**Kick-off: six-axis arm for robotic plasma cutting**

Fabrication shops that cut beams, tubes and formed plate by hand want a floor-mounted six-axis robot arm that carries a machine plasma torch. We plan 300 arms a year. The controller and the plasma supply stand in their own cabinets and are not part of this job.

**What it must do**
- Reach 1.6 m from the base axis to the wrist centre, with 6 kg on the tool flange. The load's centre of mass may lie 150 mm ahead of the flange and 80 mm aside.
- Turn at 150°/s or more on the three main axes and 270°/s on the wrist axes. The base turns through at least 300°.
- Repeat a position within ±0.2 mm.
- If the torch strikes the work, it gives way below 100 N at its tip, stops the arm and returns to its place.
- Keep its axis positions through three months without power.

**What it must fit**
- Floor: four M16 anchors on a 280 mm square.
- Tool flange: ISO 9409-1-40-4-M6.
- Torch: water-cooled, 400 A, 42 mm barrel, on a lead 38 mm thick. The barrel must be insulated from the arm.
- Servo supply: 220 V. The wiring of motors, brakes and encoders parts from the cabinet at one plug.

**Conditions**
- Two shifts a day among metal dust and sparks; protection IP54.
- At most 180 kg complete, so that customers can set it with a small workshop hoist.

**Cost**
The works cost should stay under €9,000 an arm, bought drives included and cabinets excluded. Most of that will go on drives, so tooling has to pay for itself at 300 a year. Processes and suppliers are open.

## Design

**What the load asks of each axis**

The worst static case is the arm stretched out level. I estimate the upper arm at 25 kg, the elbow at 19, the forearm at 11 and the wrist at 2, all to be weighed. About J2, 25 kg at 0.3 m, 19 at 0.7, 11 at 1.2, 2 at 1.5 and the 6 kg load at 1.7 m make about 460 N m. The same sum about J3 gives 165 N m. At the wrist the load's lever is √(228² + 80²) = 242 mm, so J5 holds about 15 N m. J4 also carries the forearm's uneven weight, and stays under 20 N m. J6 holds 6 × 9.81 × 0.08 = 5 N m.

**1. Links of 600 and 860 mm, with no balancer**

J2 stands 120 mm ahead of J1. The upper arm is 600 mm long, and the wrist centre lies 860 mm ahead of J3 and 225 mm above it. Reach is 120 + 600 + √(860² + 225²) = 1,609 mm.

A parallel link could keep J3's 3.7 kg motor at the shoulder. It would save 3.7 × 9.81 × 0.6 = 22 N m of the 460, and cost a rod, bearings and part of J3's travel. I put the motor in the elbow.

**2. Six bought drives in four motor sizes**

| Axis | Motor, total ratio | Needed, N m | Rated / peak, N m |
|---|---|---|---|
| J1 | 1.8 kW, 132:1 | acceleration only | 490 / 1,220 |
| J2 | 1.8 kW, 121:1 | 460 | 586 / 1,450 |
| J3 | 1 kW, 121:1 | 165 | 329 / 900 |
| J4 | 200 W, 80:1 | under 20 | 36 / 100 |
| J5 | 100 W, 87.5:1 | 15 | 20 / 56 |
| J6 | 100 W, 50:1 | 5 | 11 / 32 |

- One motor size smaller fails at J2: 3.2 × 121 × 0.85 = 329 N m. It fails at J3 too, with 66 N m.
- J1 swings about 60 kg m². Reaching 150°/s in 0.2 s takes 60 × 2.6 / 0.2 = 780 N m, plus the rotor's share.
- J1 to J3 use cycloidal reducers, which bear the shocks of an emergency stop. J4 to J6 use strain-wave units with crossed-roller bearings. Both kinds have little lost motion, and their own bearings carry the links.
- J1 and J2 share a motor, as do J5 and J6. The cost aim decides that.

**3. A hollow J1 for the leads**

A motor in line with J1 would fill its centre and send every lead round the outside of the base, among sparks. I set the motor 100 mm off the axis and drive a hollow reducer through 20 and 80 teeth. The leads rise through an acetal liner of 39 mm bore, which stands proud of the metal at both ends. About 0.7 m of lead takes the ±168°, or 240° a metre on cable rated for 360°.

**4. A one-sided upper arm in iron, aluminium beyond it**

A fork round the elbow would need a second bearing and two seats in line. One hollow arm bolts straight to the J2 and J3 reducers. It is ductile iron with a 7 mm wall. At its slimmest closed section, about 60 × 86 mm, J2's full 1,450 N m gives about 50 MPa (section modulus 30 cm³). A run into the J2 stop is worse: I estimate some 4,200 N m there, or 140 MPa, which ductile iron still bears (the common grade EN-GJS-400-15 yields at 250 MPa).

Each kilogram at the elbow costs J2 about 7 N m, so elbow, forearm and wrist are A356-T6. Base and turret stay in iron, where mass costs no torque at J2.

**5. Wrist motors behind the wrist**

A J6 motor in the wrist would need its leads to bend with J5. Instead both 100 W motors lie across the forearm, 287 and 340 mm behind J5. One belt turns J5. The other turns a shaft through J5's hollow reducer, and mitre gears carry the motion to J6. No lead enters the wrist, so J6 itself can turn ±360°; with the torch fitted, its lead allows less. The price is that J5's motion also turns J6, which the controller must cancel.

The motors' four leads pass J4 in a tube of 29 mm bore, which turns with the forearm inside the faster drive tube.

**6. The torch lead stays outside**

A 38 mm lead does not pass a 29 mm tube, and a larger J4 would load J2 and J3. The lead runs through a clamp on the upper arm and a loose hoop on the forearm. The torch stands 121 mm beside J6, so that the lead drops past the wrist.

**7. A mount that lets go and finds its seat again**

A spring presses three vees in the stem's head onto three 10 mm balls. Its rate is 79,000 × 5.5⁴ / (8 × 44.5³ × 2) = 51 N/mm, and 17 mm of compression gives 870 N. The head tilts over ball lines 11 to 22 mm from the axis, so it lets go at 10 to 20 N m. With the tip 300 mm away, that is about 33 to 65 N from the side, and about 75 N along the torch. A switch then opens the stop circuit. Six points of contact give the head one seat. A phenolic sleeve, 2.5 mm thick, insulates the barrel.

A blow that slants inward at about 22° to the torch points from the tip straight at the head, has no lever to tilt it and takes several hundred newtons, against the 100 N allowed. Before release the holder needs a second yielding joint that reseats itself and has its own switch in the stop circuit, to be tested, at a cost in weight. The model still lacks this second joint and its switch.

**8. Stops that survive a runaway**

At J2 I estimate 219 J in the stretched arm and 130 J from the drive. Over a 10 mm stroke the polyurethane pad sees 2 × 349 / 0.01 = 70 kN, so the steel blocks stand in milled pockets. J3 sees 33 kN, and a 12 mm dowel takes its thrust. At J1 a steel pin bends first and is replaced.

**9. Sand castings, bar and flat sheet**

A die-casting tool at an assumed €60,000 would add €200 to each arm in its first year, for one housing. Sand patterns suit 300 a year, and the cost aim settles it. They ask for draft, cored rooms and machining stock on the seats.

**Making**
- Base: grey iron. Turret and upper arm: ductile iron. All are sand-cast round cores.
- Elbow housing, forearm root, side beam, wrist body and four covers: sand-cast A356. Plastic covers would suffer from sparks.
- J1 gears: 16MnCr5, hobbed and case-hardened.
- Pulleys: turned 6061, with milled HTD 5M grooves.
- Flanges, shafts and mount: turned. Tubes: turned, or sawn from drawn tube. Stop blocks: sawn bar, machined.
- Plates, connector box and lead holders: laser-cut, bent where needed. Gaskets: cut from NBR sheet.
- Bought: servos with brakes and absolute encoders, reducers, belts, mitre gears, bearings, seals, connectors and torch.

**Assembly**
1. Bolt the J1 reducer and its gear into the turret. Lower it over the cable tube in the base and bolt it from inside.
2. Clip the leads in the base and close it from below. Anchor it and lower the J1 motor into mesh.
3. Fit the J2 drive and stop, then the upper arm.
4. Build the elbow on the bench with J3 and J4, tension its belt, and bolt it to the arm.
5. Fit forearm root, wrist motors, side beam, J5 drive, wrist and belts.
6. Pull the leads on through the arm and clip them. Fit board, connector box and cell, grease the drives and close the covers.
7. Set the collision mount on the bench, then fit it with torch and lead.

**Service**
- The backup cell changes from outside, under a screw cap.
- Belts are tensioned by sliding the motor plates in their slots. Changing the J4 belt means unplugging the wrist leads.
- Notches for a 3 mm blade and holes for a 5 mm pin re-zero the axes.

**Check against the brief**
- Reach: met, 1,609 mm.
- 6 kg load: met on static torque at every axis. The tilting loads on the reducer bearings are to be confirmed with their makers.
- Speed: to be tested. The drives are set to 169–180°/s and 300–600°/s, which takes the motors to 3,400–5,000 rpm, above their 3,000 rpm rating point. The maker's torque curves must first show enough there.
- Base turn: met at the joint, 336°. The slack that the torch lead needs for it is to be tested.
- Repeatability: to be tested. Play of 0.2 mm in the J1 gears alone gives 0.2 / 80 / 33 × 1,609 = 0.12 mm at full reach.
- Collision: missed for slanting blows, which take several hundred newtons. From the side and along the torch: to be tested; 33 to 75 N calculated. The mount gives only 5 mm or 6°, some 30 mm at the tip from the side but only about 14 mm along the torch; up to what speed the arm stops within that must be worked out before release. Reseating: to be tested.
- Positions kept: met by calculation; 8.5 Ah at 0.3 mA lasts 28,000 hours.
- Floor anchors (18 mm holes on a 280 mm square), tool flange (four M6 on a 40 mm circle, 25 mm recess, 6 mm dowel), torch barrel (42 mm bore) and 220 V: met.
- Torch insulation: not shown. The sleeve stands only 1 mm proud of the holder, and its slit leaves an open gap to the barrel; metal dust can bridge both. It must be lengthened and its slit sealed, then tested at the torch's voltage.
- One plug: met for motors, brakes and encoders. The collision switch has its own cable along the torch lead.
- IP54, and life in two shifts a day: to be tested.
- Mass: met, 159 kg estimated.
- Cost: not costed; quotes for drives and castings must be summed against the €9,000 before release. Shared motors, sand castings and flat parts serve it.

**Trade-offs I accept**
- The J4 leads twist 170° in 0.48 m, or 354° a metre against a rating of 360°. This one stays open: under 2% is too little for a drawn length, so the leads need more slack or J4 less travel.
- The joints have no second encoder, so wind-up in the reducers goes unseen.
- The force that releases the torch varies more than twofold with direction, even leaving slanting blows aside.

design.py (build123d, millimetres) builds the pieces and their assembly, and ends with product, the parts list, where each made piece names the folder of its shop programs. Its other words: bodies: what moves as one, the first standing still; joins: how the copies of a body hold; joints: a tree, each at 0 in the pose drawn; couples: gears, screws, belts and cables; cables: drawn only; order: each copy with the way it comes from, and how far; show: about six seconds of the product at work; stands: false if it is held, hung or bolted down; mounted: what a wall, door or bench holds; yearly: how many are made in a year; spec: the ratings, loads, sizes and flows of such a product; drives: what moves each axis; tools: tool points with their payload; unit: two parts of one bought reducer or screw. Part 1 of 5:

FILE: design.py
"""Six-axis plasma-cutting robot: 1.6 m reach, 6 kg payload.

Every link has its own frame on its joint: X forward, Y to the robot's left, Z up."""
import math
from bisect import bisect
from functools import cache
from itertools import accumulate
from typing import NamedTuple

from build123d import *


X, Y, Z = Vector(1, 0, 0), Vector(0, 1, 0), Vector(0, 0, 1)
CLEARANCE = {3: 3.4, 4: 4.5, 5: 5.5, 6: 6.6, 8: 9, 10: 11, 16: 18}  # ISO 273, medium
PITCH = {3: 0.5, 4: 0.7, 5: 0.8, 6: 1, 8: 1.25, 10: 1.5, 16: 2, 30: 1, 34: 1}
TAP_DRILL = {3: 2.5, 4: 3.3, 5: 4.2, 6: 5, 8: 6.8, 10: 8.5}
CAP_HEAD = {3: 5.5, 4: 7, 5: 8.5, 6: 10, 8: 13, 10: 16}  # ISO 4762
STOCK, DRAFT, LEAD_IN, PRESS = 3, 1.5, 0.5, 0.02
GASKET, GASKET_SHEET, GROMMET_T = 1, 1.2, 5  # a gasket as squeezed and as cut
DRILL_CONE = math.radians(70)  # half the point of a drill
NOTCH_W, ZERO_PIN = 3, 5  # the gauge blade and the gauge pin with which the axes are zeroed
HARNESS_D, CLIP_T, CLIP_REACH, CLIP_W, CLIP_POST = 23, 2, 10, 15, 12  # the arm harness, and its rubber-lined clips


def polar(r, angle):
    return r * math.cos(math.radians(angle)), r * math.sin(math.radians(angle))


def ring(d, count, start=0):
    return [polar(d / 2, start + 360 * k / count) for k in range(count)]


def grid(xs, ys):
    return [(x, y) for x in xs for y in ys]


def face(origin, normal):
    """A plane that looks along normal. Its own x is X, or Y where it looks along X."""
    return Plane(origin, x_dir=Y if abs(normal.X) > 0.9 else X, z_dir=normal)


class Holes(NamedTuple):
    """A hole pattern that enters plane, which looks out of the metal. sink: a counterbore's diameter and height above plane.
    pointed: the drill's cone is a seat."""
    plane: Plane
    points: list
    d: float
    depth: float
    tapped: bool = False
    through: bool = True
    sink: tuple = ()
    screw: int = 0
    reamed: bool = False
    countersink: float = 0
    pointed: bool = False

    def taps(self, depth, gap=0, through=False):
        """The threads that these screws go into."""
        return Holes(self.plane.offset(-self.depth - gap), self.points, self.screw, depth, True, through, screw=self.screw)

    def within(self, place):
        """The same pattern in the frame of a piece that stands at place."""
        return self._replace(plane=Plane(Location(place).inverse() * self.plane.location))

    @property
    def seats(self):
        return [self.plane.location * Pos(*p) for p in self.points]

    @property
    def drilled(self):
        return self.depth + (3 * PITCH[self.d] if self.tapped and not self.through else 0)


def bolts(plane, points, m, grip, sink=()):
    return Holes(plane, points, CLEARANCE[m], grip, sink=sink, screw=m)


def taps(plane, points, m, depth, through=False, sink=()):
    return Holes(plane, points, m, depth, True, through, sink, m)


def pin_holes(plane, points, d, depth, through=False):
    return Holes(plane, points, d, depth, through=through, reamed=True)


class Bore(NamedTuple):
    """A round seat whose mouth lies in plane; cored: the hole that is there before."""
    plane: Plane
    d: float
    depth: float
    cored: float = 0
    lead: float = LEAD_IN


class Flat(NamedTuple):
    """A machined face, w by h about the origin of plane."""
    plane: Plane
    w: float
    h: float
    stock: float = 2 * STOCK
    radius: float = 0


class Pocket(NamedTuple):
    """A milled window, w by h about the origin of plane."""
    plane: Plane
    w: float
    h: float
    radius: float
    depth: float


class Notch(NamedTuple):
    """A zero mark that takes a gauge blade: it runs from the origin of plane along its x."""
    plane: Plane
    length: float
    depth: float


class PinSlot(NamedTuple):
    """A slot that holds a dowel sideways only; its end centres lie length apart along the x of plane, about its origin."""
    plane: Plane
    d: float
    length: float
    depth: float


def radial(plane, r, angle):
    """A plane in plane, at that radius and angle, whose x points outward."""
    return Plane(plane.location * Rot(0, 0, angle) * Pos(r, 0, 0))


class Clip(NamedTuple):
    """A P-clip on a post that stands on plane; its loop lies toward +x."""
    plane: Plane
    post: float
    d: float
    stock: float = 0

    @property
    def taps(self):
        return taps(self.plane, [(0, 0)], 6, 10, sink=(12, self.stock) if self.stock else ())

    @property
    def bolt(self):
        return bolts(self.plane.offset(self.post + CLIP_T), [(0, 0)], 6, CLIP_T)

    def from_behind(self, wall, sink=()):
        """The screw through the wall on which a post with two threads stands."""
        return bolts(self.plane.reverse().offset(wall), [(0, 0)], 6, wall, sink)

    @property
    def loop(self):
        """The middle of the loop; the cable runs along its y."""
        return self.plane.location * Pos(self.d / 2 + CLIP_REACH, 0, self.post + CLIP_T + self.d / 2)


class Cycloid(NamedTuple):
    """A two-stage cycloidal reducer with three cranks; z runs from its output face toward the motor. rating: N m, running and in starts and stops."""
    out: float
    body: float
    flange: float
    front: float
    rear: float
    length: float
    case_screws: tuple
    out_screws: list
    shaft: float
    ratio: float
    grams: float
    rating: tuple


class StrainWave(NamedTuple):
    """A housed strain-wave unit with crossed-roller bearing; z runs from its output face toward its input."""
    out: float
    body: float
    spigot: float
    flange: float
    front: float
    rear: float
    length: float
    case_screws: tuple
    out_screws: tuple
    pilot: tuple
    shaft: tuple
    ratio: float
    grams: float


class Servo(NamedTuple):
    """An AC servo with brake and absolute encoder; z runs from its flange face to its tail. plugs: their size, and how far each stands off."""
    frame: float
    spigot: tuple
    screws: tuple
    shaft: tuple
    key: tuple
    flange: float
    length: float
    cap: float
    plugs: tuple
    watts: float
    torque: float
    grams: float


SIDE_VIEW = Plane.XZ  # x forward, y up, looking out to -Y

# ---------------------------------------------------------------- links and pose
SHOULDER_X, SHOULDER_Z, UPPER_ARM, ELBOW_RISE, FOREARM = 120, 400, 600, 225, 860
BASE_TURN, ELBOW_PITCH, WRIST_PITCH, TOOL_ROLL = 8, 6, 60, 15

TURRET = Rot(0, 0, -90)
BASE = TURRET * Rot(0, 0, BASE_TURN)
ARM = TURRET * Pos(SHOULDER_X, 0, SHOULDER_Z)
ELBOW = ARM * Pos(0, 0, UPPER_ARM) * Rot(0, ELBOW_PITCH, 0)
FORE = ELBOW * Pos(0, 0, ELBOW_RISE)
WRIST = FORE * Pos(FOREARM, 0, 0) * Rot(0, WRIST_PITCH, 0)
TOOL = WRIST * Rot(TOOL_ROLL, 0, 0) * Rot(0, 90, 0)  # z along J6, x toward the torch

# ---------------------------------------------------------------- bought drives
J1_UNIT = Cycloid(150, 170, 208, 18, 53, 66, (190, 16, 8), [(116, 12, 10)], 66, 33, 12500, (490, 1225))
J2_UNIT = Cycloid(136, 160, 190, 39, 57, 65, (175, 12, 8), [(100, 12, 10), (60, 6, 8)], 36, 121, 9300, (600, 1500))  # J2 and J3: the compact series, with the bearings in the case
J3_UNIT = Cycloid(108, 132, 160, 24, 36, 60, (146, 16, 6), [(76, 9, 10), (40, 6, 8)], 30, 121, 5800, (412, 1029))
J4_UNIT = StrainWave(100, 115, 115, 140, 7, 16, 48, (128, 12, 5), (82, 8, 6), (60, 3), (45, 36, 66), 50, 3100)
J5_UNIT = StrainWave(66, 76, 66, 92, 18, 26, 30, (84, 12, 3), (54, 8, 4), (32, 6), (30, 21 - PRESS / 2, 40), 50, 850)
J6_UNIT = StrainWave(58, 64, 60, 80, 16, 22, 30, (72, 8, 3), (50, 8, 4), (20, 3), (8, 0, 50), 50, 600)
SERVO_130 = Servo(130, (110, 5), (145, 8), (22, 55), (6, 13.5), 12, 128, 30, (38, 36, 37), 1800, 5.7, 8400)
SERVO_80 = Servo(80, (70, 3), (90, 6), (19, 35), (6, 12), 8, 145, 30, (20, 12, 15), 1000, 3.2, 3700)
SERVO_60 = Servo(60, (50, 3), (70, 5), (14, 30), (5, 9), 7, 93, 22, (15, 9, 11), 200, 0.64, 1400)
SERVO_40 = Servo(40, (30, 2.5), (46, 4), (8, 25), (3, 5.2), 5, 80, 20, (10, 6, 7.5), 100, 0.32, 600)
SHAFT_ENDS = {130: (8, 20), 80: (6, 18)}  # by frame: the thread in the end of the shaft, DIN 332
GEAR_FRONT = 24  # where an input gear ends in its reducer
# Grease goes in on the motor's side of a cycloidal reducer, and is driven through it to an outlet on the other side.
GREASE_WAY, GREASE_RING = 6.5, (9, 1.5)


def case_bolts(unit, place, washer=0):
    """The screws through a reducer's flange, from its output side."""
    d, count, m = unit.case_screws
    at = Plane(Location(place) * face((0, 0, unit.front - washer), -Z).location)
    return bolts(at, ring(d, count, 0 if count == 12 else 180 / count), m, unit.rear - unit.front + washer)


def motor_gland(servo, place, cord):
    """The step round a motor's spigot, in which an O-ring is squeezed by a fifth."""
    return Bore(place, round(servo.spigot[0] + 2.6 * cord, 1), round(0.8 * cord, 1), servo.spigot[0], 0)


def outlet(plane, point, depth, **more):
    """A grease way that begins in the step of its O-ring."""
    squeezed = round(0.8 * GREASE_RING[1], 1)
    return Holes(plane.offset(-squeezed), [point], depth=depth - squeezed, sink=(GREASE_RING[0] + 2 * GREASE_RING[1], squeezed), **more)


def motor_bolts(servo, place):
    d, m = servo.screws
    return bolts(Plane(Location(place)).offset(servo.flange), ring(d, 4, 45), m, servo.flange)


# ---------------------------------------------------------------- base
BASE_SIDE, BASE_WAIST, PLATE_H, PAD, PAD_H, ANCHORS = 340, 149, 23, 68, 29, 280
FLARE = [(146, 22), (137, 32), (128, 51), (116, 86), (109, 120), (106, 149)]  # radius, height
BASE_WALL, DECK_Z, J1_Z, BOSS_R, BOSS_Z = 11, 140, 160, 84, 163
TRUNK_X, TRUNK_W, TRUNK_Z, PORT_Z = -150, 170, 158, 72
TUBE_D, TUBE_BORE, TUBE_FLANGE, TUBE_TOP, TUBE_LEAD = 48, 43, (64, 3), 290, (44.5, 20)  # J1 cable tube; lead-in for its seal, DIN 3760: diameter, angle
J1_BORE, TUBE_SPIGOT, TUBE_GROOVE = 52, 14, (48.8, 2.5, 8)  # groove for an O-ring 48 x 2: root, width, place
J1_AT = face((0, 0, J1_Z), Z)
BASE_SOLE = Flat(face((0, 0, 0), -Z), BASE_SIDE + 10, BASE_SIDE + 10)
BASE_PADS = [Flat(face((x, y, PAD_H), Z), PAD + 14, PAD + 14, radius=25) for x, y in grid(*2 * [(PAD / 2 - BASE_SIDE / 2, BASE_SIDE / 2 - PAD / 2)])]
BASE_TOP = Flat(face((0, 0, BOSS_Z), Z), 2 * BOSS_R + 6, 2 * BOSS_R + 6)
BASE_PILOT = Bore(BASE_TOP.plane, J1_UNIT.out, BOSS_Z - J1_Z)
BASE_TUBE_SEAT = Bore(J1_AT, TUBE_FLANGE[0] + 0.4, TUBE_FLANGE[1] + 0.2, lead=0)
# An acetal liner stands proud of the base's deck and of the tube's rim, so that no lead touches metal; the tube's flange shuts its collar in
LINER_D, LINER_BORE, LINER_COLLAR, LINER_Z, LINER_MOUTH = TUBE_BORE - 0.2, 39, (48, 2), (DECK_Z - STOCK - 2, TUBE_TOP + 1.5), (1.2, 3)  # mouth: flare, length
BASE_LINER_SEAT = Bore(J1_AT.offset(-BASE_TUBE_SEAT.depth), LINER_COLLAR[0] + 0.4, LINER_COLLAR[1] + 0.1, lead=0)
BASE_TUBE_HOLE = Bore(J1_AT, TUBE_BORE + 0.4, J1_Z - DECK_Z + STOCK + 1, lead=0)
SOLE_SEAT, SOLE_T = Bore(BASE_SOLE.plane, 290, 7.5, 266, 0), 2  # a plate on a gasket closes the bell, its screw heads above the floor
SOLE_AT = SOLE_SEAT.plane.offset(GASKET - SOLE_SEAT.depth)
SOLE_BOLTS = bolts(SOLE_AT.offset(SOLE_T), ring(280, 12, 15), 4, SOLE_T)
TUBE_PIN, TUBE_PIN_AT = (3, 8, 5.5), (0, -29)  # shut in by the reducer, it keeps the tube from turning with its seal: diameter, length, depth in the base
BASE_TUBE_PIN = pin_holes(J1_AT.offset(-BASE_TUBE_SEAT.depth), [TUBE_PIN_AT], TUBE_PIN[0], TUBE_PIN[2] + 0.6)
ANCHOR_HOLES = bolts(face((0, 0, PAD_H), Z), grid(*2 * [(-ANCHORS / 2, ANCHORS / 2)]), 16, PAD_H)  # M16 on a 280 square
BASE_DOWELS = Holes(face((0, 0, 0), -Z), grid((-84, 84), (-138, 138)), 10, PLATE_H, reamed=True)  # for locating pins
J1_OUT_BOLTS = bolts(face((0, 0, DECK_Z), -Z), ring(*J1_UNIT.out_screws[0][:2]), 10, J1_Z - DECK_Z, (18, STOCK + 1))
DRAIN_AT, DRAIN_Z = (39, 105), 154  # the J1 grease drain: radius and angle, and the height of its way out
J1_DRAIN = outlet(J1_AT, polar(*DRAIN_AT), J1_Z - DRAIN_Z + 4, d=GREASE_WAY, through=False, pointed=True)
DRAIN_PLUG = taps(Plane((*polar(BOSS_R + 0.5, DRAIN_AT[1]), DRAIN_Z), z_dir=Vector(polar(1, DRAIN_AT[1]))), [(0, 0)], 8, 12)
DRAIN_WAY = Holes(DRAIN_PLUG.plane, [(0, 0)], GREASE_WAY, BOSS_R + 1 - DRAIN_AT[0], through=False)
TRUNK_FACE = Flat(face((TRUNK_X, 0, (TRUNK_Z + PLATE_H) / 2), -X), TRUNK_W + 10, TRUNK_Z + 30, 30)
TRUNK_PORT = Bore(face((TRUNK_X, 0, PORT_Z), -X), 64, 22)
BOX_W, BOX_H, BOX_D, BOX_T, BOX_EAR, BOX_Z = 130, 126, 62, 1.5, 18, 93
BOX_END_LAND = 3  # the ends of the box stand out by this, for their welds
BOX_AT, BOX_X = face((TRUNK_X - GASKET, 0, BOX_Z), -X), TRUNK_X - GASKET - BOX_D  # its y points down
BOX_BOLTS = bolts(BOX_AT.offset(BOX_T), grid((-74, 74), (-45, 45)), 5, BOX_T)
PLUG_HOLE, PLUG_FLANGE, PLUG_SCREWS, CLINCH_HOLE = (82, 44), (112, 56), (100, 40), 5.4  # modular heavy-duty connector
PLUG_AT = face((BOX_X, 0, PORT_Z), -X)
PLUG_BOLTS = bolts(PLUG_AT.offset(4), grid(*[(-s / 2, s / 2) for s in PLUG_SCREWS]), 4, 4)
BOARD, BOARD_POST, BOARD_SCREWS = (62, 40, 1.6), 8, (53, 31)  # encoder backup board
BOARD_R, BOARD_HOLE, CELL_PLUG, ENCODER_PLUG = 2, 3.2, (25, 0), (-4, -12)
BOARD_AT = face((TRUNK_X - BOARD_POST, -28, 130), -X)
BOARD_BOLTS = bolts(BOARD_AT.offset(BOARD[2]), grid(*[(-s / 2, s / 2) for s in BOARD_SCREWS]), 3, BOARD[2])
CELL, CELL_AT, HOLDER_THREAD, CELL_CAP_THREAD, CELL_DEPTH = (26.2, 50), face((BOX_X, 32, 127), -X), 34, 30, 43  # IEC size C, changed from outside
BASE_EARTH = bolts(face((TRUNK_X - 1, 52, 96), -X), [(0, 0)], 5, 1)
TRUNK_ROOF = PORT_Z + 42
# This clip squeezes three grommets by 1 mm, which grip each lead in a hole of its own
BASE_CLIP = Clip(Plane((TRUNK_X + 40, -31, TRUNK_ROOF), x_dir=Y, z_dir=-Z), CLIP_POST, TUBE_D + 2)
# The J1 stop: a buffered pin in a bore of the turret meets a block in a pocket of the base. In a crash the pin bends first, at 40 kN, and is then changed.
J1_PIN_R, J1_PIN_ANGLE, J1_BUFFER = 134, -11, (38, 36)
J1_PIN, J1_PIN_HEAD = (24, 30), (30, 2)  # diameter and depth in the turret
J1_BLOCK, J1_FOOT, J1_BLOCK_SUNK = (25, 14, 38), (65, 15), 8
J1_BLOCK_AT = Pos(-130.5, 25.4, TRUNK_Z - J1_BLOCK_SUNK)
J1_BLOCK_BOLTS = bolts(Plane(J1_BLOCK_AT).offset(J1_FOOT[1] - 8.5), [(0, -23), (0, 23)], 8, J1_FOOT[1] - 8.5, (14, 8.5))
J1_BLOCK_POCKET = Pocket(Plane(J1_BLOCK_AT).offset(J1_BLOCK_SUNK + 1), J1_BLOCK[0] + 3, J1_FOOT[0] + 0.06, 3, J1_BLOCK_SUNK + 1)
ZERO_ANGLE, ZERO_R, ZERO_BLOCK = 57, 111, (10, 20, 26)
BASE_NOTCH = Notch(radial(Plane.XY.offset(TRUNK_Z), ZERO_R + 4, ZERO_ANGLE + 90), 14, 5)  # under the zero block at J1 = 90

# ---------------------------------------------------------------- turret
TURRET_Z, SKIRT, STEP, DRUM = J1_Z + J1_UNIT.rear, (118, 230), (112, 239), (106, 280)  # radius, top
LOBE_W = 110  # the four lobes of the step; their sides lie along and across the pull
RING_R, RING_Y, SEAT_Z, CEILING_Z = 108, (-55, 5), 298, 266
GEAR_MODULE, PINION_TEETH, WHEEL_TEETH, GEAR_Z, GEAR_W = 2, 20, 80, 245, 14
J1_MOTOR_XY = polar(GEAR_MODULE * (PINION_TEETH + WHEEL_TEETH) / 2, 112)
J1_MOTOR_AT = Plane((*J1_MOTOR_XY, SEAT_Z), x_dir=Y, z_dir=Z)
J1_HUB = (90, 60, 76)  # the input shaft's flange, pilot and screw circle
WHEEL_BOLTS = bolts(face((0, 0, GEAR_Z + GEAR_W), Z), ring(J1_HUB[2], 6), 5, GEAR_W)
J2_Y, J2_MOTOR_Y = -92, -6  # the reducer's output face, the motor's flange
J2_AT = face((SHOULDER_X, J2_Y, SHOULDER_Z), Y)
J2_MOTOR_AT = face((SHOULDER_X, J2_MOTOR_Y, SHOULDER_Z), Y)
SCREW_RING_T = 6
J1_CASE_BOLTS, J2_CASE_BOLTS = case_bolts(J1_UNIT, J1_AT, SCREW_RING_T), case_bolts(J2_UNIT, J2_AT)
SCREW_RING_AT = J1_AT.offset(J1_UNIT.front - SCREW_RING_T)
ZERO_BLOCK_AT = Plane(Rot(0, 0, ZERO_ANGLE) * Pos(ZERO_R, 0, J1_Z + J1_UNIT.front))
ZERO_BOLTS = bolts(ZERO_BLOCK_AT.offset(-SCREW_RING_T).reverse(), [(0, -5.5), (0, 5.5)], 4, SCREW_RING_T)
ZERO_NOTCH = Notch(radial(face((0, 0, 0), -Z), 4, 0), 4, 12)  # in the zero block, and in the tab of the screw ring under it
J1_MOTOR_BOLTS, J2_MOTOR_BOLTS = motor_bolts(SERVO_130, J1_MOTOR_AT), motor_bolts(SERVO_130, J2_MOTOR_AT)
TURRET_SOLE = Flat(face((20, 15, TURRET_Z), -Z), 290, 340, 8)
TURRET_PILOT = Bore(face((0, 0, TURRET_Z), -Z), J1_UNIT.body, 20, J1_UNIT.body - 2 * STOCK)
J1_BEARING, J1_SEAL = (60, 78, 10), (TUBE_D, 62, 8)  # 6812 and DIN 3760
FLOAT = 1  # a support bearing's seat is deeper by this: the reducer alone places the shaft endwise
TURRET_BEARING_SEAT = Bore(face((0, 0, CEILING_Z), -Z), J1_BEARING[1], J1_BEARING[2] + FLOAT, 44)
TURRET_SEAL_SEAT = Bore(TURRET_BEARING_SEAT.plane.offset(-TURRET_BEARING_SEAT.depth), J1_SEAL[1], J1_SEAL[2], 44)
TURRET_SEAT = Flat(face((-36, 94, SEAT_Z), Z), 160, 140, 8)
GROMMET_Z = LINER_Z[1] + 0.5
TURRET_TUBE_HOLE = Bore(face((0, 0, GROMMET_Z - 7), -Z), BASE_CLIP.d, 7 + GROMMET_T, 44, 0)  # the lip that is left above it keeps the grommet in
TURRET_CLIP = Clip(radial(face((-44, -31, SEAT_Z + 3), Z), 0, -25), 35, HARNESS_D, STOCK)
J1_GLAND, J2_GLAND = motor_gland(SERVO_130, J1_MOTOR_AT, 2), motor_gland(SERVO_130, J2_MOTOR_AT, 2)
J1_MOTOR_SEAT = Bore(J1_MOTOR_AT.offset(-J1_GLAND.depth), SERVO_130.spigot[0], 6 - J1_GLAND.depth, 54)
J1_CORES = [(-11, 8, 10), (-4, 15, 6), (11, 8, 10), (4, 15, 6), (0, -7, HARNESS_D)]  # the cables in the J1 liner: X, Y, diameter
J2_RECESS = Bore(face((SHOULDER_X, RING_Y[0], SHOULDER_Z), -Y), J2_UNIT.flange + 2, J2_Y + J2_UNIT.rear - RING_Y[0], J2_UNIT.body - 2 * STOCK)
J2_PILOT = Bore(J2_RECESS.plane.offset(-J2_RECESS.depth), J2_UNIT.body, 10, J2_UNIT.body - 4 * STOCK)
J2_MOTOR_RECESS = Bore(face((SHOULDER_X, RING_Y[1], SHOULDER_Z), Y), 174, RING_Y[1] - J2_MOTOR_Y, 100)
J2_MOTOR_SEAT = Bore(J2_MOTOR_AT.offset(-J2_GLAND.depth), SERVO_130.spigot[0], 20 - J2_GLAND.depth, 100)
EYE_X, EYE_Y, EYE_Z, MARK_X, MARK_Z = 40, -30, 498, 135, 527
EYE_TAP = taps(face((EYE_X, EYE_Y, EYE_Z), Z), [(0, 0)], 10, 20, sink=(28, 5))
MARK_CUT = Flat(face((MARK_X, -40, SHOULDER_Z + RING_R + 20), Y), 50, 40, 50)
J2_ZERO_HOLE = pin_holes(face((MARK_X - 1, RING_Y[0], SHOULDER_Z + 118), -Y), [(0, 0)], ZERO_PIN, 15, True)
J1_PIN_AT = face((*polar(J1_PIN_R, J1_PIN_ANGLE), TURRET_Z), -Z)
J1_PIN_SEAT = Bore(J1_PIN_AT, J1_PIN[0], J1_PIN[1])
J1_PIN_BOLT = bolts(J1_PIN_AT.offset(J1_BUFFER[1] + J1_PIN_HEAD[1]), [(0, 0)], 8, J1_BUFFER[1] + J1_PIN_HEAD[1] + J1_PIN[1])
# The J2 and J3 stops are steel blocks with a polyurethane pad at each end; a pad gives 10 mm before a lug meets its screws.
# J2 brings 219 J at full speed and reach, and its drive 130 J more over that stroke: 70 kN on a pad of Shore 64 D. The pocket takes the thrust, and the far screw 45 kN.
PAD_T, PAD_FLOOR = 16, 2
PAD_CRUSHED = PAD_FLOOR + 4
J2_BLOCK, J2_PAD, J2_BLOCK_SUNK = (55, 54, 28), (38, 28, PAD_T), 8
J2_BLOCK_AT = face((134, RING_Y[0] + J2_BLOCK_SUNK, 290), -Y)
J2_BLOCK_BOLTS = bolts(J2_BLOCK_AT.offset(J2_BLOCK[1] - 11), [(-10, 0), (10, 0)], 10, J2_BLOCK[1] - 11, (17.5, 11))
J2_BLOCK_POCKET = Pocket(Plane(J2_BLOCK_AT.location * Pos(0, 8, J2_BLOCK_SUNK + 1)), J2_BLOCK[0] + 0.06, J2_BLOCK[2] + 24, 5.5, J2_BLOCK_SUNK + 1)
J2_PADS_AT = [face(J2_BLOCK_AT.from_local_coords((side * J2_BLOCK[0] / 2, 0, 32)), X * side) for side in (1, -1)]
J2_PAD_BOLTS = [bolts(at.offset(PAD_FLOOR), [(-8, 0), (8, 0)], 4, PAD_FLOOR, (7.5, PAD_T - PAD_FLOOR)) for at in J2_PADS_AT]
# Grease inlets of J1 and J2.
J2_INLET = SIDE_VIEW.from_local_coords(polar(1, 165))
TURRET_PLUGS = [taps(face((0, -DRUM[0], 255), -Y), [(0, 0)], 8, 22, True), taps(face(Vector(SHOULDER_X, -20, SHOULDER_Z) + J2_INLET * RING_R, J2_INLET), [(0, 0)], 8, 12)]
J2_GREASE_WAY = Holes(TURRET_PLUGS[1].plane, [(0, 0)], GREASE_WAY, RING_R - 52)

# ---------------------------------------------------------------- upper arm
# Rows: height above J2, inner and outer side (as -Y), back, front, fullness.
ARM_ROWS = [(5, 95, 150, -72, 72, 4), (55, 96, 164, -64, 64, 3.6), (100, 103, 173, -56, 56, 3.2), (150, 115, 183, -50, 50, 3), (260, 128, 191, -46, 46, 3),
            (380, 128, 187, -43, 43, 3), (470, 123, 183, -43, 43, 3), (530, 120, 178, -46, 46, 3.2), (585, 119, 164, -52, 52, 3.5)]
ARM_WALL, J3_Y = 7, -114
LOW_HUB, LOW_RECESS, LOW_FLOOR = (80, -154), 140, -112
TOP_HUB, TOP_RECESS, TOP_FLOOR, TOP_FLANGE = (65, -162), 112, -134, (80, -124)
ARM_LUG, CLAMP_Z, CLAMP_Y = (36, 106, 132, -62), 490, -190  # lug: half its width, from and to radius, reach
J2_STOP, J2_BACK, J3_STOP, J3_BACK = 151, -88, 89, -169  # the lugs lie flat on their crushed pads there; they first touch them 2 degrees past the working range
J2_ZERO_ANGLE, J3_ZERO_ANGLE = 15, 20  # the zero holes are in line there, well away from the faces that are struck
ARM_LUG_FACE = Plane(Rot(0, -J2_STOP, 0) * face((J2_PADS_AT[0].origin.X + PAD_CRUSHED - SHOULDER_X, 0, 0), -X).location)
# The back stop stands in a pocket of an ear, which passes beside the block and its pads
ARM_EAR, BACK_STOP, BACK_STOP_Y = (-139, -101, 2, 90, 124), (55, 22, 52), -114  # the ear: Y from and to, Z from and to, reach
BACK_STOP_AT = Plane(Rot(0, -J2_BACK, 0) * face((J2_PADS_AT[1].origin.X - PAD_CRUSHED - BACK_STOP[0] / 2 - SHOULDER_X, BACK_STOP_Y,
                                                 J2_BLOCK_AT.origin.Z + (J2_BLOCK[2] - BACK_STOP[1]) / 2 - SHOULDER_Z), Y).location)
BACK_STOP_BOLTS = bolts(BACK_STOP_AT.offset(BACK_STOP[2] - 11), [(-13, 0), (13, 0)], 10, BACK_STOP[2] - 11, (17.5, 11))
BACK_STOP_POCKET = Pocket(Plane(BACK_STOP_AT.location * Pos(0, 4, ARM_EAR[1] - BACK_STOP_Y)), BACK_STOP[0] + 0.06, BACK_STOP[1] + 16, 5.5, ARM_EAR[1] - BACK_STOP_Y)
ARM_EARTH = bolts(face((0, LOW_FLOOR - 1, 0), -Y), [(0, -17)], 5, 1, (18, STOCK))
ARM_CLIPS = [Clip(radial(face((0, LOW_FLOOR, 30), -Y), 0, 165), CLIP_POST, HARNESS_D, STOCK),
             Clip(radial(radial(face((0, TOP_FLOOR, UPPER_ARM), -Y), 47, -60), 0, 240), CLIP_POST, HARNESS_D, STOCK)]
ARM_OUTLETS = [outlet(face((0, y, z), Y), (0, 0), y - floor + 2, d=8, tapped=True, screw=8) for y, z, floor in ((J2_Y, 0, LOW_FLOOR), (J3_Y, UPPER_ARM, TOP_FLOOR))]
ARM_TAB, J3_ZERO_AT = (98, 22), (89.5, 9)  # the pointed tab: radius of its tip, half its root; its hole, X and Z from J3
J2_ZERO_AT = Vector(J2_ZERO_HOLE.plane.origin.X - SHOULDER_X, ARM_LUG[3], J2_ZERO_HOLE.plane.origin.Z - SHOULDER_Z).rotate(Axis.Y, -J2_ZERO_ANGLE)
ARM_ZERO_HOLES = [pin_holes(face(J2_ZERO_AT, Y), [(0, 0)], ZERO_PIN, 10),
                  pin_holes(face((J3_ZERO_AT[0], J3_Y + 2, UPPER_ARM + J3_ZERO_AT[1]), Y), [(0, 0)], ZERO_PIN, 13, True)]
ARM_LOW_FACE = Bore(face((0, J2_Y + 2 + 2 * STOCK, 0), Y), 2 * LOW_HUB[0] + 46, 2 * STOCK, lead=0)
ARM_LOW_PILOT = Bore(face((0, J2_Y + 2, 0), Y), J2_UNIT.out, 2)
ARM_TOP_FACE = Bore(face((0, J3_Y + 2 + 2 * STOCK, UPPER_ARM), Y), 2 * TOP_FLANGE[0] + 80, 2 * STOCK, lead=0)
ARM_TOP_PILOT = Bore(face((0, J3_Y + 2, UPPER_ARM), Y), J3_UNIT.out, 2)
J2_OUT_BOLTS = [bolts(face((0, LOW_FLOOR, 0), -Y), ring(d, n), m, J2_Y - LOW_FLOOR, (CAP_HEAD[m] + 2, STOCK)) for d, n, m in J2_UNIT.out_screws]
J3_OUT_BOLTS = [bolts(face((0, TOP_FLOOR, UPPER_ARM), -Y), ring(d, n), m, J3_Y - TOP_FLOOR, (CAP_HEAD[m] + 2, STOCK)) for d, n, m in J3_UNIT.out_screws]
LEAD_D, CLAMP = 38, (18, 18, 24, 2, 18)  # saddle: inner radius, height of its centre, width, thickness, foot
CLAMP_PAD = Flat(face((0, CLAMP_Y, CLAMP_Z), -Y), 100, 34)
CLAMP_BOLTS = bolts(CLAMP_PAD.plane.offset(CLAMP[3]), [(-30, 0), (30, 0)], 5, CLAMP[3])
# J3 brings 67 J, and its drive 96 J more: 33 kN on a pad of Shore 72 D. A hardened dowel takes the thrust, and the far screw 24 kN
J3_BLOCK, J3_BLOCK_FRONT, J3_FOOT, J3_PAD, J3_DOWEL = (65, 20, 50), 20, 27, (20, 20, PAD_T), (12, 24)
J3_HEAD = J3_BLOCK[0] - 2 * PAD_T
J3_BLOCK_AT = face((J3_BLOCK_FRONT - J3_BLOCK[0] / 2, J3_Y + 2, UPPER_ARM - 95), Y)
J3_BLOCK_BOLTS = bolts(J3_BLOCK_AT.offset(J3_FOOT - 9), [(-24, 0), (24, 0)], 8, J3_FOOT - 9, (14, 9))
J3_PADS_AT = [face(J3_BLOCK_AT.from_local_coords((side * J3_HEAD / 2, 0, J3_BLOCK[2] - J3_PAD[0] / 2)), X * side) for side in (1, -1)]
J3_PAD_BOLTS = [bolts(at.offset(PAD_FLOOR), [(0, 0)], 4, PAD_FLOOR, (7.5, PAD_T - PAD_FLOOR)) for at in J3_PADS_AT]
ARM_DOWEL_HOLE = pin_holes(J3_BLOCK_AT, [(0, 0)], J3_DOWEL[0] - PRESS, J3_DOWEL[1] / 2 + 1)

# ---------------------------------------------------------------- elbow housing
BARREL_R, BARREL_Y, CHAMBER_R, J3_MOTOR_Y, ELBOW_WALL = 82, (J3_Y + J3_UNIT.rear, 100), 70, -36, 7
NECK_ANGLE = 54
# Rows: distance from J3, front and back face, the two sides (Y), fullness.
NECK_ROWS = [(0, -83, 74, -64, 88, 7), (60, -81, 56, -62, 85, 6), (120, -78, 30, -61, 80, 6), (180, -76, 18, -60, 73, 6), (225, -74, 16, -56, 66, 5),
             (262, -66, 14, -44, 52, 4)]
NECK_SECTIONS = [(s, front, back, -left, -right, n) for s, front, back, right, left, n in NECK_ROWS]
REAR_X, NOSE_X, HEAD_R, NOSE_R, SIDE_Y, SIDE_RIM = 60, 226, 71, 75, -145, 12
SIDE_BOX = [(REAR_X - 5, 270), (190, 270), (190, 158), (168, 120), (116, 120), (REAR_X - 5, 172)]
J3_AT, J3_MOTOR_AT = face((0, J3_Y, 0), Y), Plane((0, J3_MOTOR_Y, 0), x_dir=-X, z_dir=Y)
J4_X, J4_PLATE = 228, (140, 11)
J4_AT = face((J4_X, 0, ELBOW_RISE), -X)
J3_CASE_BOLTS, J4_CASE_BOLTS = case_bolts(J3_UNIT, J3_AT), case_bolts(J4_UNIT, J4_AT)
J3_MOTOR_BOLTS = motor_bolts(SERVO_80, J3_MOTOR_AT)
J3_FACE = Bore(face((0, BARREL_Y[0] - 2 * STOCK, 0), -Y), 2 * BARREL_R + 2, 2 * STOCK, J3_UNIT.body - 2 * STOCK, 0)
J3_PILOT = Bore(face((0, BARREL_Y[0], 0), -Y), J3_UNIT.body, 27, J3_UNIT.body - 2 * STOCK)
J3_MOTOR_FACE = Bore(J3_MOTOR_AT.offset(STOCK + 1), 108, STOCK + 1, 62, 0)
J3_GLAND = motor_gland(SERVO_80, J3_MOTOR_AT, 1.5)
J3_MOTOR_SEAT = Bore(J3_MOTOR_AT.offset(-J3_GLAND.depth), SERVO_80.spigot[0], 16 - J3_GLAND.depth, 62, 0.3)
CAP_FACE = Flat(face((0, BARREL_Y[1], 0), Y), 180, 180)
NOSE_FACE = Flat(face((NOSE_X, 0, ELBOW_RISE), X), 170, 170, 8)
J4_RECESS = Bore(NOSE_FACE.plane, J4_UNIT.flange + 1, NOSE_X - J4_X + J4_UNIT.rear, 108)
J4_PILOT = Bore(J4_RECESS.plane.offset(-J4_RECESS.depth), J4_UNIT.spigot, 36, 108)
REAR_FACE = Flat(face((REAR_X, -35, ELBOW_RISE), -X), 240, 160, 8)
J4_BEARING, J4_BEARING_X = (45, 58, 7), REAR_X + 4  # 6809
J4_BEARING_SEAT = Bore(face((J4_BEARING_X + J4_BEARING[2], 0, ELBOW_RISE), X), J4_BEARING[1], J4_BEARING[2] + FLOAT)
GUARD_TUBE, GUARD_BOSS = (65, 60, 105), (72, 7)  # round the drive tube, so that no lead can touch it: outside, bore, length; its boss
GUARD_SEAT = Bore(J4_BEARING_SEAT.plane.offset(GUARD_BOSS[1]), GUARD_TUBE[0] + 0.1, GUARD_BOSS[1], 54, 0)
J4_TUBE_HOLE = Bore(face((REAR_X, 0, ELBOW_RISE), -X), GUARD_SEAT.cored, 13 + GUARD_BOSS[1], lead=0)
SIDE_FACE = Flat(face((122, SIDE_Y, 195), -Y), 150, 165)
SOCKET_AT = face((140, -115, 124), -Z)  # its outer threads pass clear of the rim inside the box
SOCKET_PAD, SOCKET_HOLE = Bore(SOCKET_AT.offset(8), 52, 8, lead=0), Bore(SOCKET_AT, 31, 14, lead=0)  # the connector's neck passes freely: its screws place it
SOCKET_BOLTS = bolts(SOCKET_AT.offset(4), ring(40, 4, 45), 3, 4)
ELBOW_LUG, LUG_BUTTRESS = (60, 105, 24, 82), (36, 38)  # the stop lugs: from and to radius, width, height; where the rear one's buttress begins, and its width there
J3_INLET = taps(face((-BARREL_R - 1, -45, 0), -X), [(0, 0)], 8, 14)  # its way runs inside the motor's wall to the pilot bore
J3_GREASE_WAY = Holes(J3_INLET.plane, [(0, 0)], GREASE_WAY, BARREL_R - 32)
J3_ZERO_HOLE = pin_holes(face(Vector(J3_ZERO_AT[0], -60, J3_ZERO_AT[1]).rotate(Axis.Y, -J3_ZERO_ANGLE), -Y), [(0, 0)], ZERO_PIN, 9)._replace(sink=(10, 12))
J4_NOTCH = Notch(radial(NOSE_FACE.plane, NOSE_R + 4, 180), 5, 12)

# Covers: cast shells on a gasket, held by screws in notches
COVER_WALL, COVER_FLANGE, COVER_STOCK = 4, 5, 4
SIDE_COVER_AT, SIDE_COVER_H, SIDE_LEDGE = SIDE_VIEW.offset(GASKET - SIDE_Y), 15, 7
SIDE_BOLTS = bolts(SIDE_COVER_AT.offset(COVER_FLANGE), [(122, 260), (180, 250), (180, 195), (160, 130), (104, 143), (65, 220)], 3, COVER_FLANGE)
CAP_AT, CAP_H, CAP_R, CAP_TOP = face((0, BARREL_Y[1] + GASKET, 0), Y), 64, 84, (68, -12)  # top: radius, shift
CAP_BOLTS = bolts(CAP_AT.offset(COVER_FLANGE), ring(151, 8, 22.5), 4, COVER_FLANGE)
REAR_COVER_AT, REAR_COVER = face((REAR_X - GASKET, 0, ELBOW_RISE), -X), (-142, 55, -40, 50, 64, 11)  # Y from and to, top, bottom, depth, slope
REAR_BOLTS = bolts(REAR_COVER_AT.offset(COVER_FLANGE), grid((-134, 47), (-32, 42)), 4, COVER_FLANGE)

# ---------------------------------------------------------------- toothed belts, HTD 5M, 9 wide
BELT_PITCH, BELT_W, BELT_T, CORD = 5, 9, 1.7, 0.57
SMALL_TEETH, J5_TEETH, J4_SMALL_TEETH, J4_TEETH = 16, 28, 25, 40
J4_BELT, J5_BELT, J6_BELT = 340, 685, 760
TEETH_W, GROOVE_R, GROOVE_DEPTH, GROOVE_FLANK, GROOVE_EDGE = 10, 1.6, 2.16, 6, 0.45  # the groove H5M of ISO 13050


def pitch_r(teeth):
    return teeth * BELT_PITCH / 2 / math.pi


def centres(belt, a, b):
    free = belt - math.pi * (pitch_r(a) + pitch_r(b))
    return (free + math.sqrt(free ** 2 - 8 * (pitch_r(a) - pitch_r(b)) ** 2)) / 4


J4_CENTRES, J4_MOTOR_DROP, J4_BELT_X = centres(J4_BELT, J4_SMALL_TEETH, J4_TEETH), 7, 43
J4_MOTOR_AT = Plane((REAR_X, -math.sqrt(J4_CENTRES ** 2 - J4_MOTOR_DROP ** 2), ELBOW_RISE - J4_MOTOR_DROP), x_dir=-Z, z_dir=X)
J4_PLATE_AT, J4_PLATE_T, SLOT_PLAY = face(J4_MOTOR_AT.origin, -X), 5, 2
J4_PLATE_END = -45  # clear of the rear cover's cast wall over the whole tensioning travel
J4_PLATE_OUTLINE = [(J4_PLATE_END, -19), (-32, -32), (49, -32), (49, 36), (-28, 36), (J4_PLATE_END, 19)]
J4_PLATE_BOLTS = bolts(J4_PLATE_AT.offset(J4_PLATE_T + 0.8), [(-40, -9), (-40, 9), (40, -21), (40, 30)], 4, J4_PLATE_T + 0.8)  # all beside the belt's strands
J4_MOTOR_BOLTS = motor_bolts(SERVO_60, J4_MOTOR_AT)
J4_WINDOWS = [Pocket(J4_PLATE_AT, 66, 66, 6, 13), Pocket(J4_PLATE_AT.shift_origin(J4_PLATE_AT.from_local_coords((33, 0))), 32, 24, 6, 13)]
WRIST_PLUG, WRIST_PLUG_AT = (12, 34, 28), face((REAR_X, 42, ELBOW_RISE - 4), -X)  # unplugged to change the J4 belt
REAR_PORT = Pocket(WRIST_PLUG_AT, WRIST_PLUG[0] + 0.6, WRIST_PLUG[1] + 0.6, 3.5, 13)
WRIST_PLUG_BOLTS = bolts(WRIST_PLUG_AT.offset(2), grid((0,), (-22, 22)), 3, 2)
# The wrist leads are held in a clip at each end of their twisting length, one on the belt guard's flange and one in the forearm
WRIST_BUNDLE, WRIST_POST = 13, 25
WRIST_CORES = [(-2.2, -3), (-2.2, 3), (3.3, -2.5), (3.3, 2.5)]  # Y and Z in the clips, which squeeze them by 0.4
GUARD_POST, GUARD_T, GUARD_FLANGE = 25, 2, (21, 14)  # the plate between the J4 belt and the wrist leads; its flange's height and chamfer
GUARD_SIDE, GUARD_TOP, GUARD_BOTTOM, GUARD_R, GUARD_HOLE = 35, -33.5, 39, 6, 34
GUARD_CLIP = Clip(Plane((22, -WRIST_POST - CLIP_T - WRIST_BUNDLE / 2, ELBOW_RISE - WRIST_BUNDLE / 2 - CLIP_REACH), x_dir=Z, z_dir=Y), WRIST_POST, WRIST_BUNDLE)
GUARD_CLIP_BOLT = GUARD_CLIP.from_behind(GUARD_T)
GUARD_AT = face((REAR_X - GUARD_POST, 0, ELBOW_RISE), -X)
GUARD_BOLTS = bolts(GUARD_AT.offset(GUARD_T), [(28, -28), (26, 32)], 4, GUARD_T)
DRIVE_TUBE = (56, 48, 35, 16, 42)  # socket, shank, bore, depth of the socket, seat of the pulley
DRIVE_TUBE_END, J4_SHAFT_X = J4_BELT_X - TEETH_W / 2, J4_X - J4_UNIT.shaft[2]
PULLEY_HUB = (18, 15)  # the small pulleys: diameter, length

# ---------------------------------------------------------------- forearm
ROOT_X, ROOT_SEAT_X, BEAM_Y, FORE_WALL = J4_X + J4_PLATE[1], 254, -70, 5
DOME = [(70, ROOT_X + 9), (66, 260), (55, 282), (42, 304)]  # radius, X
# Rows: X, right and left side, bottom, top, fullness. The right side is milled flat for the side beam.
ROOT_ROWS = [(262, -47, 47, -47, 47, 2.2), (320, -51, 42, -45, 45, 2.6), (390, -62, 36, -43, 43, 3), (450, -86, 38, -45, 45, 3), (510, -150, 42, -49, 49, 2.6),
             (590, -170, 42, -49, 49, 2.6), (640, -150, 6, -49, 49, 3), (700, -112, -48, -49, 49, 4), (770, -106, -53, -49, 49, 5), (812, -104, -53, -45, 45, 5)]
ROOT_RIB = [(256, 62), (300, 56), (345, 52), (400, 56), (400, 30), (256, 30)]  # X, radius
SLANT_RIB, SLANT_RIB_Y = [(0, 256), (62, 256), (58, 296), (52, 340), (40, 372), (0, 372)], 28  # four more between the screws: radius, X
J5_Y, BARREL5_R, BARREL5_Y, BEAM_H, BEAM_X, STEP_X, STEP_Y = -44, 50, -112, 96, 466, 746, -108
RIM_X, RIM_Y, RIM_SLOPE, TUNNEL = 698, -109.5, 7, (-74.5, -103.5, 26)  # the box cover's seat, which leaves 4.7 or more over the belt tunnel
# The wrist motors lie across the forearm, a belt's length behind J5
J5_MOTOR_AT = Plane((FOREARM - centres(J5_BELT, SMALL_TEETH, J5_TEETH), BEAM_Y, 0), x_dir=Z, z_dir=Y)
J6_MOTOR_AT = Plane((FOREARM - centres(J6_BELT, SMALL_TEETH, SMALL_TEETH), BEAM_Y, 0), x_dir=-Z, z_dir=Y)
J5_BELT_Y, J6_BELT_Y, WRIST_PLATE = -81, -97, (46, 72, 5)
J5_AT = face((FOREARM, J5_Y, 0), -Y)
J5_CASE_BOLTS = case_bolts(J5_UNIT, J5_AT)
J4_OUT_BOLTS = bolts(face((ROOT_X - 7, 0, 0), X), ring(*J4_UNIT.out_screws[:2], 22.5), 6, J4_PLATE[1] - 7, (11, 7))
ROOT_BOLTS = bolts(face((ROOT_SEAT_X, 0, 0), X), ring(116, 6, 30), 8, ROOT_SEAT_X - ROOT_X)
SCALLOP = (78, 56, 40)  # round each screw head: radius of its middle, diameter, length; a disc cutter's arc
J4_TUBE, J4_TUBE_END, J4_BUSH = (32, 29), 32, 22  # cable tube; the bore of the bush in each end, in which the leads lie loose
J4_TUBE_L, J4_CORES = ROOT_X + 2 - J4_TUBE_END, grid((-4, 4), (-4, 4))
ROOT_FACE = Flat(face((ROOT_X, 0, 0), -X), 160, 160)
ROOT_PILOT = Bore(ROOT_FACE.plane, 68, 3, 40)
ROOT_SIDE = Flat(face((615, BEAM_Y, 0), -Y), 420, 110, STOCK + 3)
ROOT_CLIP = Clip(Plane((422, 26, -WRIST_BUNDLE / 2 - CLIP_REACH), x_dir=Z, z_dir=-Y), WRIST_POST, WRIST_BUNDLE)  # on a rib inside the far wall

ROOT_CLIP_BOLT = ROOT_CLIP.from_behind(7, (12, 4))
ROOT_WINDOW = (546, 126, 46)  # middle, length, height
BAY_END, BAY_WALL = 660, 12  # the bay of the wrist motors: its front end, and its wall under the side beam
WRIST_PLATE_BOLTS = bolts(face((0, BEAM_Y - WRIST_PLATE[2] - 0.8, 0), -Y), grid([m.origin.X + s for m in (J6_MOTOR_AT, J5_MOTOR_AT) for s in (-12, 12)], (-30, 30)), 4,
                          WRIST_PLATE[2] + 0.8)
BEAM_FACE = Flat(face((686, BEAM_Y, 0), Y), 460, 110)  # closes the motor bay with flange sealant
J5_GLAND = Bore(face((FOREARM, BEAM_Y, 0), Y), J5_UNIT.spigot + 3.9, 1.2, J5_UNIT.spigot, 0)  # for an O-ring of 1.5 cord
J5_PILOT = Bore(J5_GLAND.plane.offset(-J5_GLAND.depth), J5_UNIT.spigot, 12 - J5_GLAND.depth, 58, 0.3)
# Half of each dowel is pressed into the root. The beam takes the rear one in a hole, and the front one in a slot that points at that hole
BEAM_DOWEL, BEAM_DOWELS = (6, 12), [Vector(474, BEAM_Y, 0), Vector(780, BEAM_Y, 37)]
BEAM_DOWEL_HOLE = pin_holes(face(BEAM_DOWELS[0], Y), [(0, 0)], BEAM_DOWEL[0] + PRESS, 13, True)
BEAM_DOWEL_SLOT = PinSlot(Plane(BEAM_DOWELS[1], x_dir=BEAM_DOWELS[1] - BEAM_DOWELS[0], z_dir=Y), BEAM_DOWEL[0] + 0.05, 2, 7)
ROOT_DOWEL_HOLES = pin_holes(face((0, BEAM_Y, 0), -Y), [(p.X, p.Z) for p in BEAM_DOWELS], BEAM_DOWEL[0] - PRESS, 7)
J5_ZERO_R = 56  # wrist and root have a hole there, in line at J5 = 90
ROOT_ZERO_HOLE = pin_holes(face((FOREARM - J5_ZERO_R, BEAM_Y, 0), -Y), [(0, 0)], ZERO_PIN, 21, True)
ROUND_FACE = Bore(face((FOREARM, BARREL5_Y - STOCK - 1, 0), -Y), 2 * BARREL5_R + 4, STOCK + 1, 60, 0)
ROUND_COVER = (98, 3)
ROUND_BOLTS = bolts(face((FOREARM, BARREL5_Y - GASKET - ROUND_COVER[1], 0), -Y), ring(90, 8), 3, ROUND_COVER[1])
RIM_AT = Plane((RIM_X, RIM_Y, 0), x_dir=Vector(polar(1, -RIM_SLOPE)), z_dir=Vector(polar(1, -90 - RIM_SLOPE)))
BEAM_RIM = Flat(RIM_AT.shift_origin(RIM_AT.from_local_coords((-118, 0))), 244, 110, 40)
BOX_COVER_AT, BOX_COVER, BOX_COVER_Y = RIM_AT.offset(GASKET), (216, 95), -135
BOX_COVER_BOLTS = bolts(BOX_COVER_AT.offset(COVER_FLANGE), grid((-209, -130, -8), (-42, 42)), 3, COVER_FLANGE)
BEAM_LOW_BOLTS = bolts(face((0, BEAM_Y - 10, 0), -Y), [(x, -38) for x in (754, 774, 794)], 5, 10, (10, 3))
BEAM_MID_BOLTS = bolts(face((0, STEP_Y, 0), -Y), [(708, -34)], 5, BEAM_Y - STEP_Y)
BEAM_REAR_BOLTS = bolts(face((0, BEAM_Y - 8, 0), -Y), grid((476, 620, 672), (-32, 32)), 5, 8, (10, 6))
BEAM_TOP_BOLTS = bolts(face((0, BEAM_Y + 9, 0), Y), [(765, -37), (795, -37)], 5, 9, (10, 10))
CLIP, CLIP_AT = (14, 40, 2), face((735, STEP_Y, 28), -Y)  # the plate on which the encoders' readings at the zero marks are stamped
CLIP_BOLT = bolts(CLIP_AT.offset(CLIP[2]), [(0, 11)], 5, BEAM_Y - STEP_Y + CLIP[2])
CLIP_SCREW = bolts(CLIP_AT.offset(CLIP[2]), [(0, -13)], 4, CLIP[2])
GAUGE_PLUG = taps(face((708, STEP_Y, 0), -Y), [(0, 0)], 4, TUNNEL[1] - STEP_Y, True)
BEAM_TIE_TAPS = [taps(face((x, -96, z), Z), [(0, 0)], 4, 7, sink=(8, 2)) for x, z in ((726, 47), (756, 45))]  # for the user's lead ties; screws keep them clean
BARREL_PLUG = taps(Plane((FOREARM + polar(BARREL5_R, 52)[0], -90, polar(BARREL5_R, 52)[1]), z_dir=Vector(polar(1, 52)[0], 0, polar(1, 52)[1])), [(0, 0)], 8, 13, True)
J5_CASE_LONG, J5_CASE_SHORT = (J5_CASE_BOLTS._replace(points=[p for p in J5_CASE_BOLTS.points if (p[0] < -30) == short]) for short in (False, True))
J5_PULLEY_BOLTS = bolts(face((FOREARM, J5_Y - J5_UNIT.shaft[2] - 3, 0), -Y), ring(25.5, 6), 3, 3)
HOOP, HOOP_AT = (26, 53, 26, 3, 23), Plane((578, -19, 50), x_dir=Y, z_dir=Z)
HOOP_PAD = Flat(HOOP_AT, 114, 40)
HOOP_BOLTS = bolts(HOOP_AT.offset(HOOP[3]), [(-44, 0), (44, 0)], 5, HOOP[3])

# ---------------------------------------------------------------- wrist; X is the axis of J6
WRIST_R, WRIST_TOP, J6_X, RING6_X, RING6_T = 50, 2, 60, 44, 11
CHEEK, CONE = (45, -27), (16, 2)  # radius and Y of the cheek on J5 and of the gear dome's tip
WRIST_BAND, WRIST_RIB = (50.6, 28), (18, 12, 38)  # the band behind the flange ring: radius, and X of its seam; the rib beside the cheek: length, width, height
J6_AT = face((J6_X, 0, 0), -X)
J6_CASE_BOLTS = case_bolts(J6_UNIT, J6_AT)
BEVEL_MODULE, BEVEL_TEETH, BEVEL_FACE, BEVEL_BACK, BEVEL_HUB = 1.25, 20, 5.5, 29, 20  # back: the shoulder behind each gear
BEVEL_SHIM, BEVEL_KEY_Z = (8, 14, 0.5), 21  # the shim is chosen for the backlash
WRIST_FACE = Flat(face((0, J5_Y, 0), -Y), 170, 170, 10)
WRIST_BEARING = (15, 32, 9)  # 6002
WRIST_PILOT = Bore(face((0, J5_Y, 0), -Y), WRIST_BEARING[1], 0.1 - BEVEL_BACK - J5_Y)
WRIST_GEAR_ROOM = Bore(WRIST_PILOT.plane, 29, -J5_Y - 5, lead=0)
WRIST_MOUTH = Flat(face((RING6_X, 0, 0), X), 120, 120)
J6_RECESS = Bore(WRIST_MOUTH.plane, J6_UNIT.flange + 1, J6_UNIT.rear - J6_UNIT.front)
J6_PILOT = Bore(J6_RECESS.plane.offset(-J6_RECESS.depth), J6_UNIT.spigot, 9)
J6_GEAR_ROOM = Bore(J6_PILOT.plane.offset(-J6_PILOT.depth), 29, 22, lead=0)
J5_OUT_BOLTS = bolts(face((0, J5_Y + 12, 0), Y), [polar(J5_UNIT.out_screws[0] / 2, 112.5 + 45 * k) for k in range(4)], 4, 12, (8, 30))
J5_LONG_BOLTS = bolts(face((0, J5_Y + 32, 0), Y), [polar(J5_UNIT.out_screws[0] / 2, a) for a in (67.5, -67.5)], 4, 32, (8, 59))  # through the barrel
RING6_BOLTS = bolts(face((RING6_X + RING6_T - 4, 0, 0), X), ring(92, 6, 30), 4, RING6_T - 4, (8, 4))
WRIST_ZERO_HOLE = pin_holes(face((0, J5_Y, -J5_ZERO_R), -Y), [(0, 0)], ZERO_PIN, CHEEK[1] - J5_Y, True)
WRIST_INLET = taps(face((16, WRIST_R, 0), Y), [(0, 0)], 8, 12)  # greases the mitre gears
WRIST_GREASE_WAY = Holes(WRIST_INLET.plane, [(0, 0)], GREASE_WAY, WRIST_R - 12)

# ---------------------------------------------------------------- tool; z is the axis of J6, from the wrist centre
FLANGE_D, FLANGE_Z = 68, 78
J6_ZERO_ANGLE = 240  # the notches of tool flange and flange ring, in line at J6 = 0
FLANGE_NOTCH = Notch(radial(face((0, 0, J6_X), -Z), FLANGE_D / 2 - 1, -J6_ZERO_ANGLE), 3, 12)
RING6_NOTCH = Notch(radial(Plane.XY.offset(RING6_T), J6_UNIT.body / 2 - 2, J6_ZERO_ANGLE - 90), 7, 2)
J6_OUT_BOLTS = bolts(face((0, 0, FLANGE_Z - 5), Z), ring(*J6_UNIT.out_screws[:2], 22.5), 4, FLANGE_Z - 5 - J6_X, (7.5, 5))
# The collision mount is built and set on the bench. It then goes onto its adapter, on a spigot and a dowel, with three long screws from the front.
MOUNT_D, MOUNT_Z, LID_Z, LID_T, MOUNT_SCREWS = 76, 87, 141, 7, 67
MOUNT_BORE, MOUNT_FLOOR, MOUNT_STOP = 58, 97, (52, 127)  # the stop ends the stem's stroke before the spring is solid
MOUNT_SPIGOT, ADAPTER_BORE = (24, 3), 18
LID_SPIGOT_Z, LID_BORE, BOOT_SEAT, BOOT_END = LID_Z - 2, 31, (36, 3), 156  # spigot and seat of the boot
MOUNT_BOLTS = bolts(face((0, 0, MOUNT_Z - 6.5), Z), ring(40, 4, 45), 6, MOUNT_Z - 6.5 - FLANGE_Z, (11, 6.5))  # ISO 9409-1-40-4-M6
FLANGE_PILOT, FLANGE_DOWEL = (25, 6), Holes(face((0, 0, FLANGE_Z), Z), [(-20, 0)], 6, 7, through=False, reamed=True)  # ISO 9409-1-40-4-M6
FLANGE_DOWEL_L = 20  # pressed through the adapter, it clocks flange and mount
LID_BOLTS = bolts(face((0, 0, LID_Z + LID_T - 4), Z), ring(MOUNT_SCREWS, 3, 15), 4, LID_T - 4, (7.5, 4))
UNIT_BOLTS = LID_BOLTS._replace(points=ring(MOUNT_SCREWS, 3, 75))
STEM_D, STEM_BORE, STEM_END, STEM_HEAD = 26, 20, 243, (56, 132, 138)
# Three balls in three radial vees of 90 degrees touch at six points, so the head has one seat, whatever the scatter
BALLS, BALL_D, BALL_CIRCLE = 3, 10, 45
VEE_MOUTH, VEE_SLOT, VEE_END = 10, 5, 21.5  # the slot at its root goes through the head; the radius at which it ends
BALL_Z = STEM_HEAD[2] - VEE_MOUTH / 2 + BALL_D / math.sqrt(2)
# Pins in notches of the head end a twist at 6 degrees: the head has then risen 2 mm, and slides back into the same vees
TWIST_PIN, TWIST_CIRCLE, TWIST_NOTCH = (5, 12, 5.5), 47, (10, 25)  # pin: diameter, length, depth in the lid; notch: width, radius of its middle
TWIST_ANGLE = 180 / BALLS
SPRING = (50, 5.5, 2, 52)  # outside, wire, active coils, free length
TORCH_X, TORCH_D, HOLDER_Z, HOLDER_T, RIB = 121, 42, 232, 10, (17, 92, 30, 10)  # rib: from, to, depth, thickness
SLEEVE_D, SLEEVE_COLLAR, SLEEVE_PROUD = 47, (51, 2), 1  # the slit bush that insulates the torch from the robot
BRAID_CLIP = (39, 0.8, 142, 9)  # bore, band, from, width
RIB_BOLTS = bolts(face((0, 0, HOLDER_Z + 4), -Z), [(62, 0), (84, 0)], 4, HOLDER_T - 4, (7.5, 4))
HOLDER_WALL, HOLDER_EAR, STEM_EAR, TORCH_EAR, SLIT = 8, 13, 22, 32, 2.5  # the ears: their length past the bore, and their widths
HOLDER_BOLTS = [bolts(face((x, -ear / 2, HOLDER_Z + HOLDER_T / 2), -Y), [(0, 0)], 4, (ear - SLIT) / 2)
                for x, ear in ((-STEM_D / 2 - 7, STEM_EAR), (TORCH_X + SLEEVE_D / 2 + 8, TORCH_EAR))]
SWITCH_TAP = taps(face((0, 0, MOUNT_FLOOR), Z), [(0, 0)], 8, MOUNT_FLOOR - MOUNT_Z + MOUNT_SPIGOT[1], True)
# With the stem seated, the switch is screwed in by the slot in its stud until it opens, turned back by 0.15, and locked
SWITCH_D, SWITCH_BODY, SWITCH_STUD, RISER_X, SWITCH_WAY_Z = 14, 124, (76, 100), 13, 92.5
SWITCH_WAY = Holes(face((MOUNT_D / 2, 0, SWITCH_WAY_Z), X), [(0, 0)], 5.5, MOUNT_D / 2 - RISER_X, through=False)
SWITCH_RISER = Holes(face((0, 0, MOUNT_FLOOR), Z), [(RISER_X, 0)], 9, MOUNT_FLOOR - SWITCH_WAY_Z + 3, through=False)
GLAND_TAP = taps(SWITCH_WAY.plane, [(0, 0)], 8, 7.5)
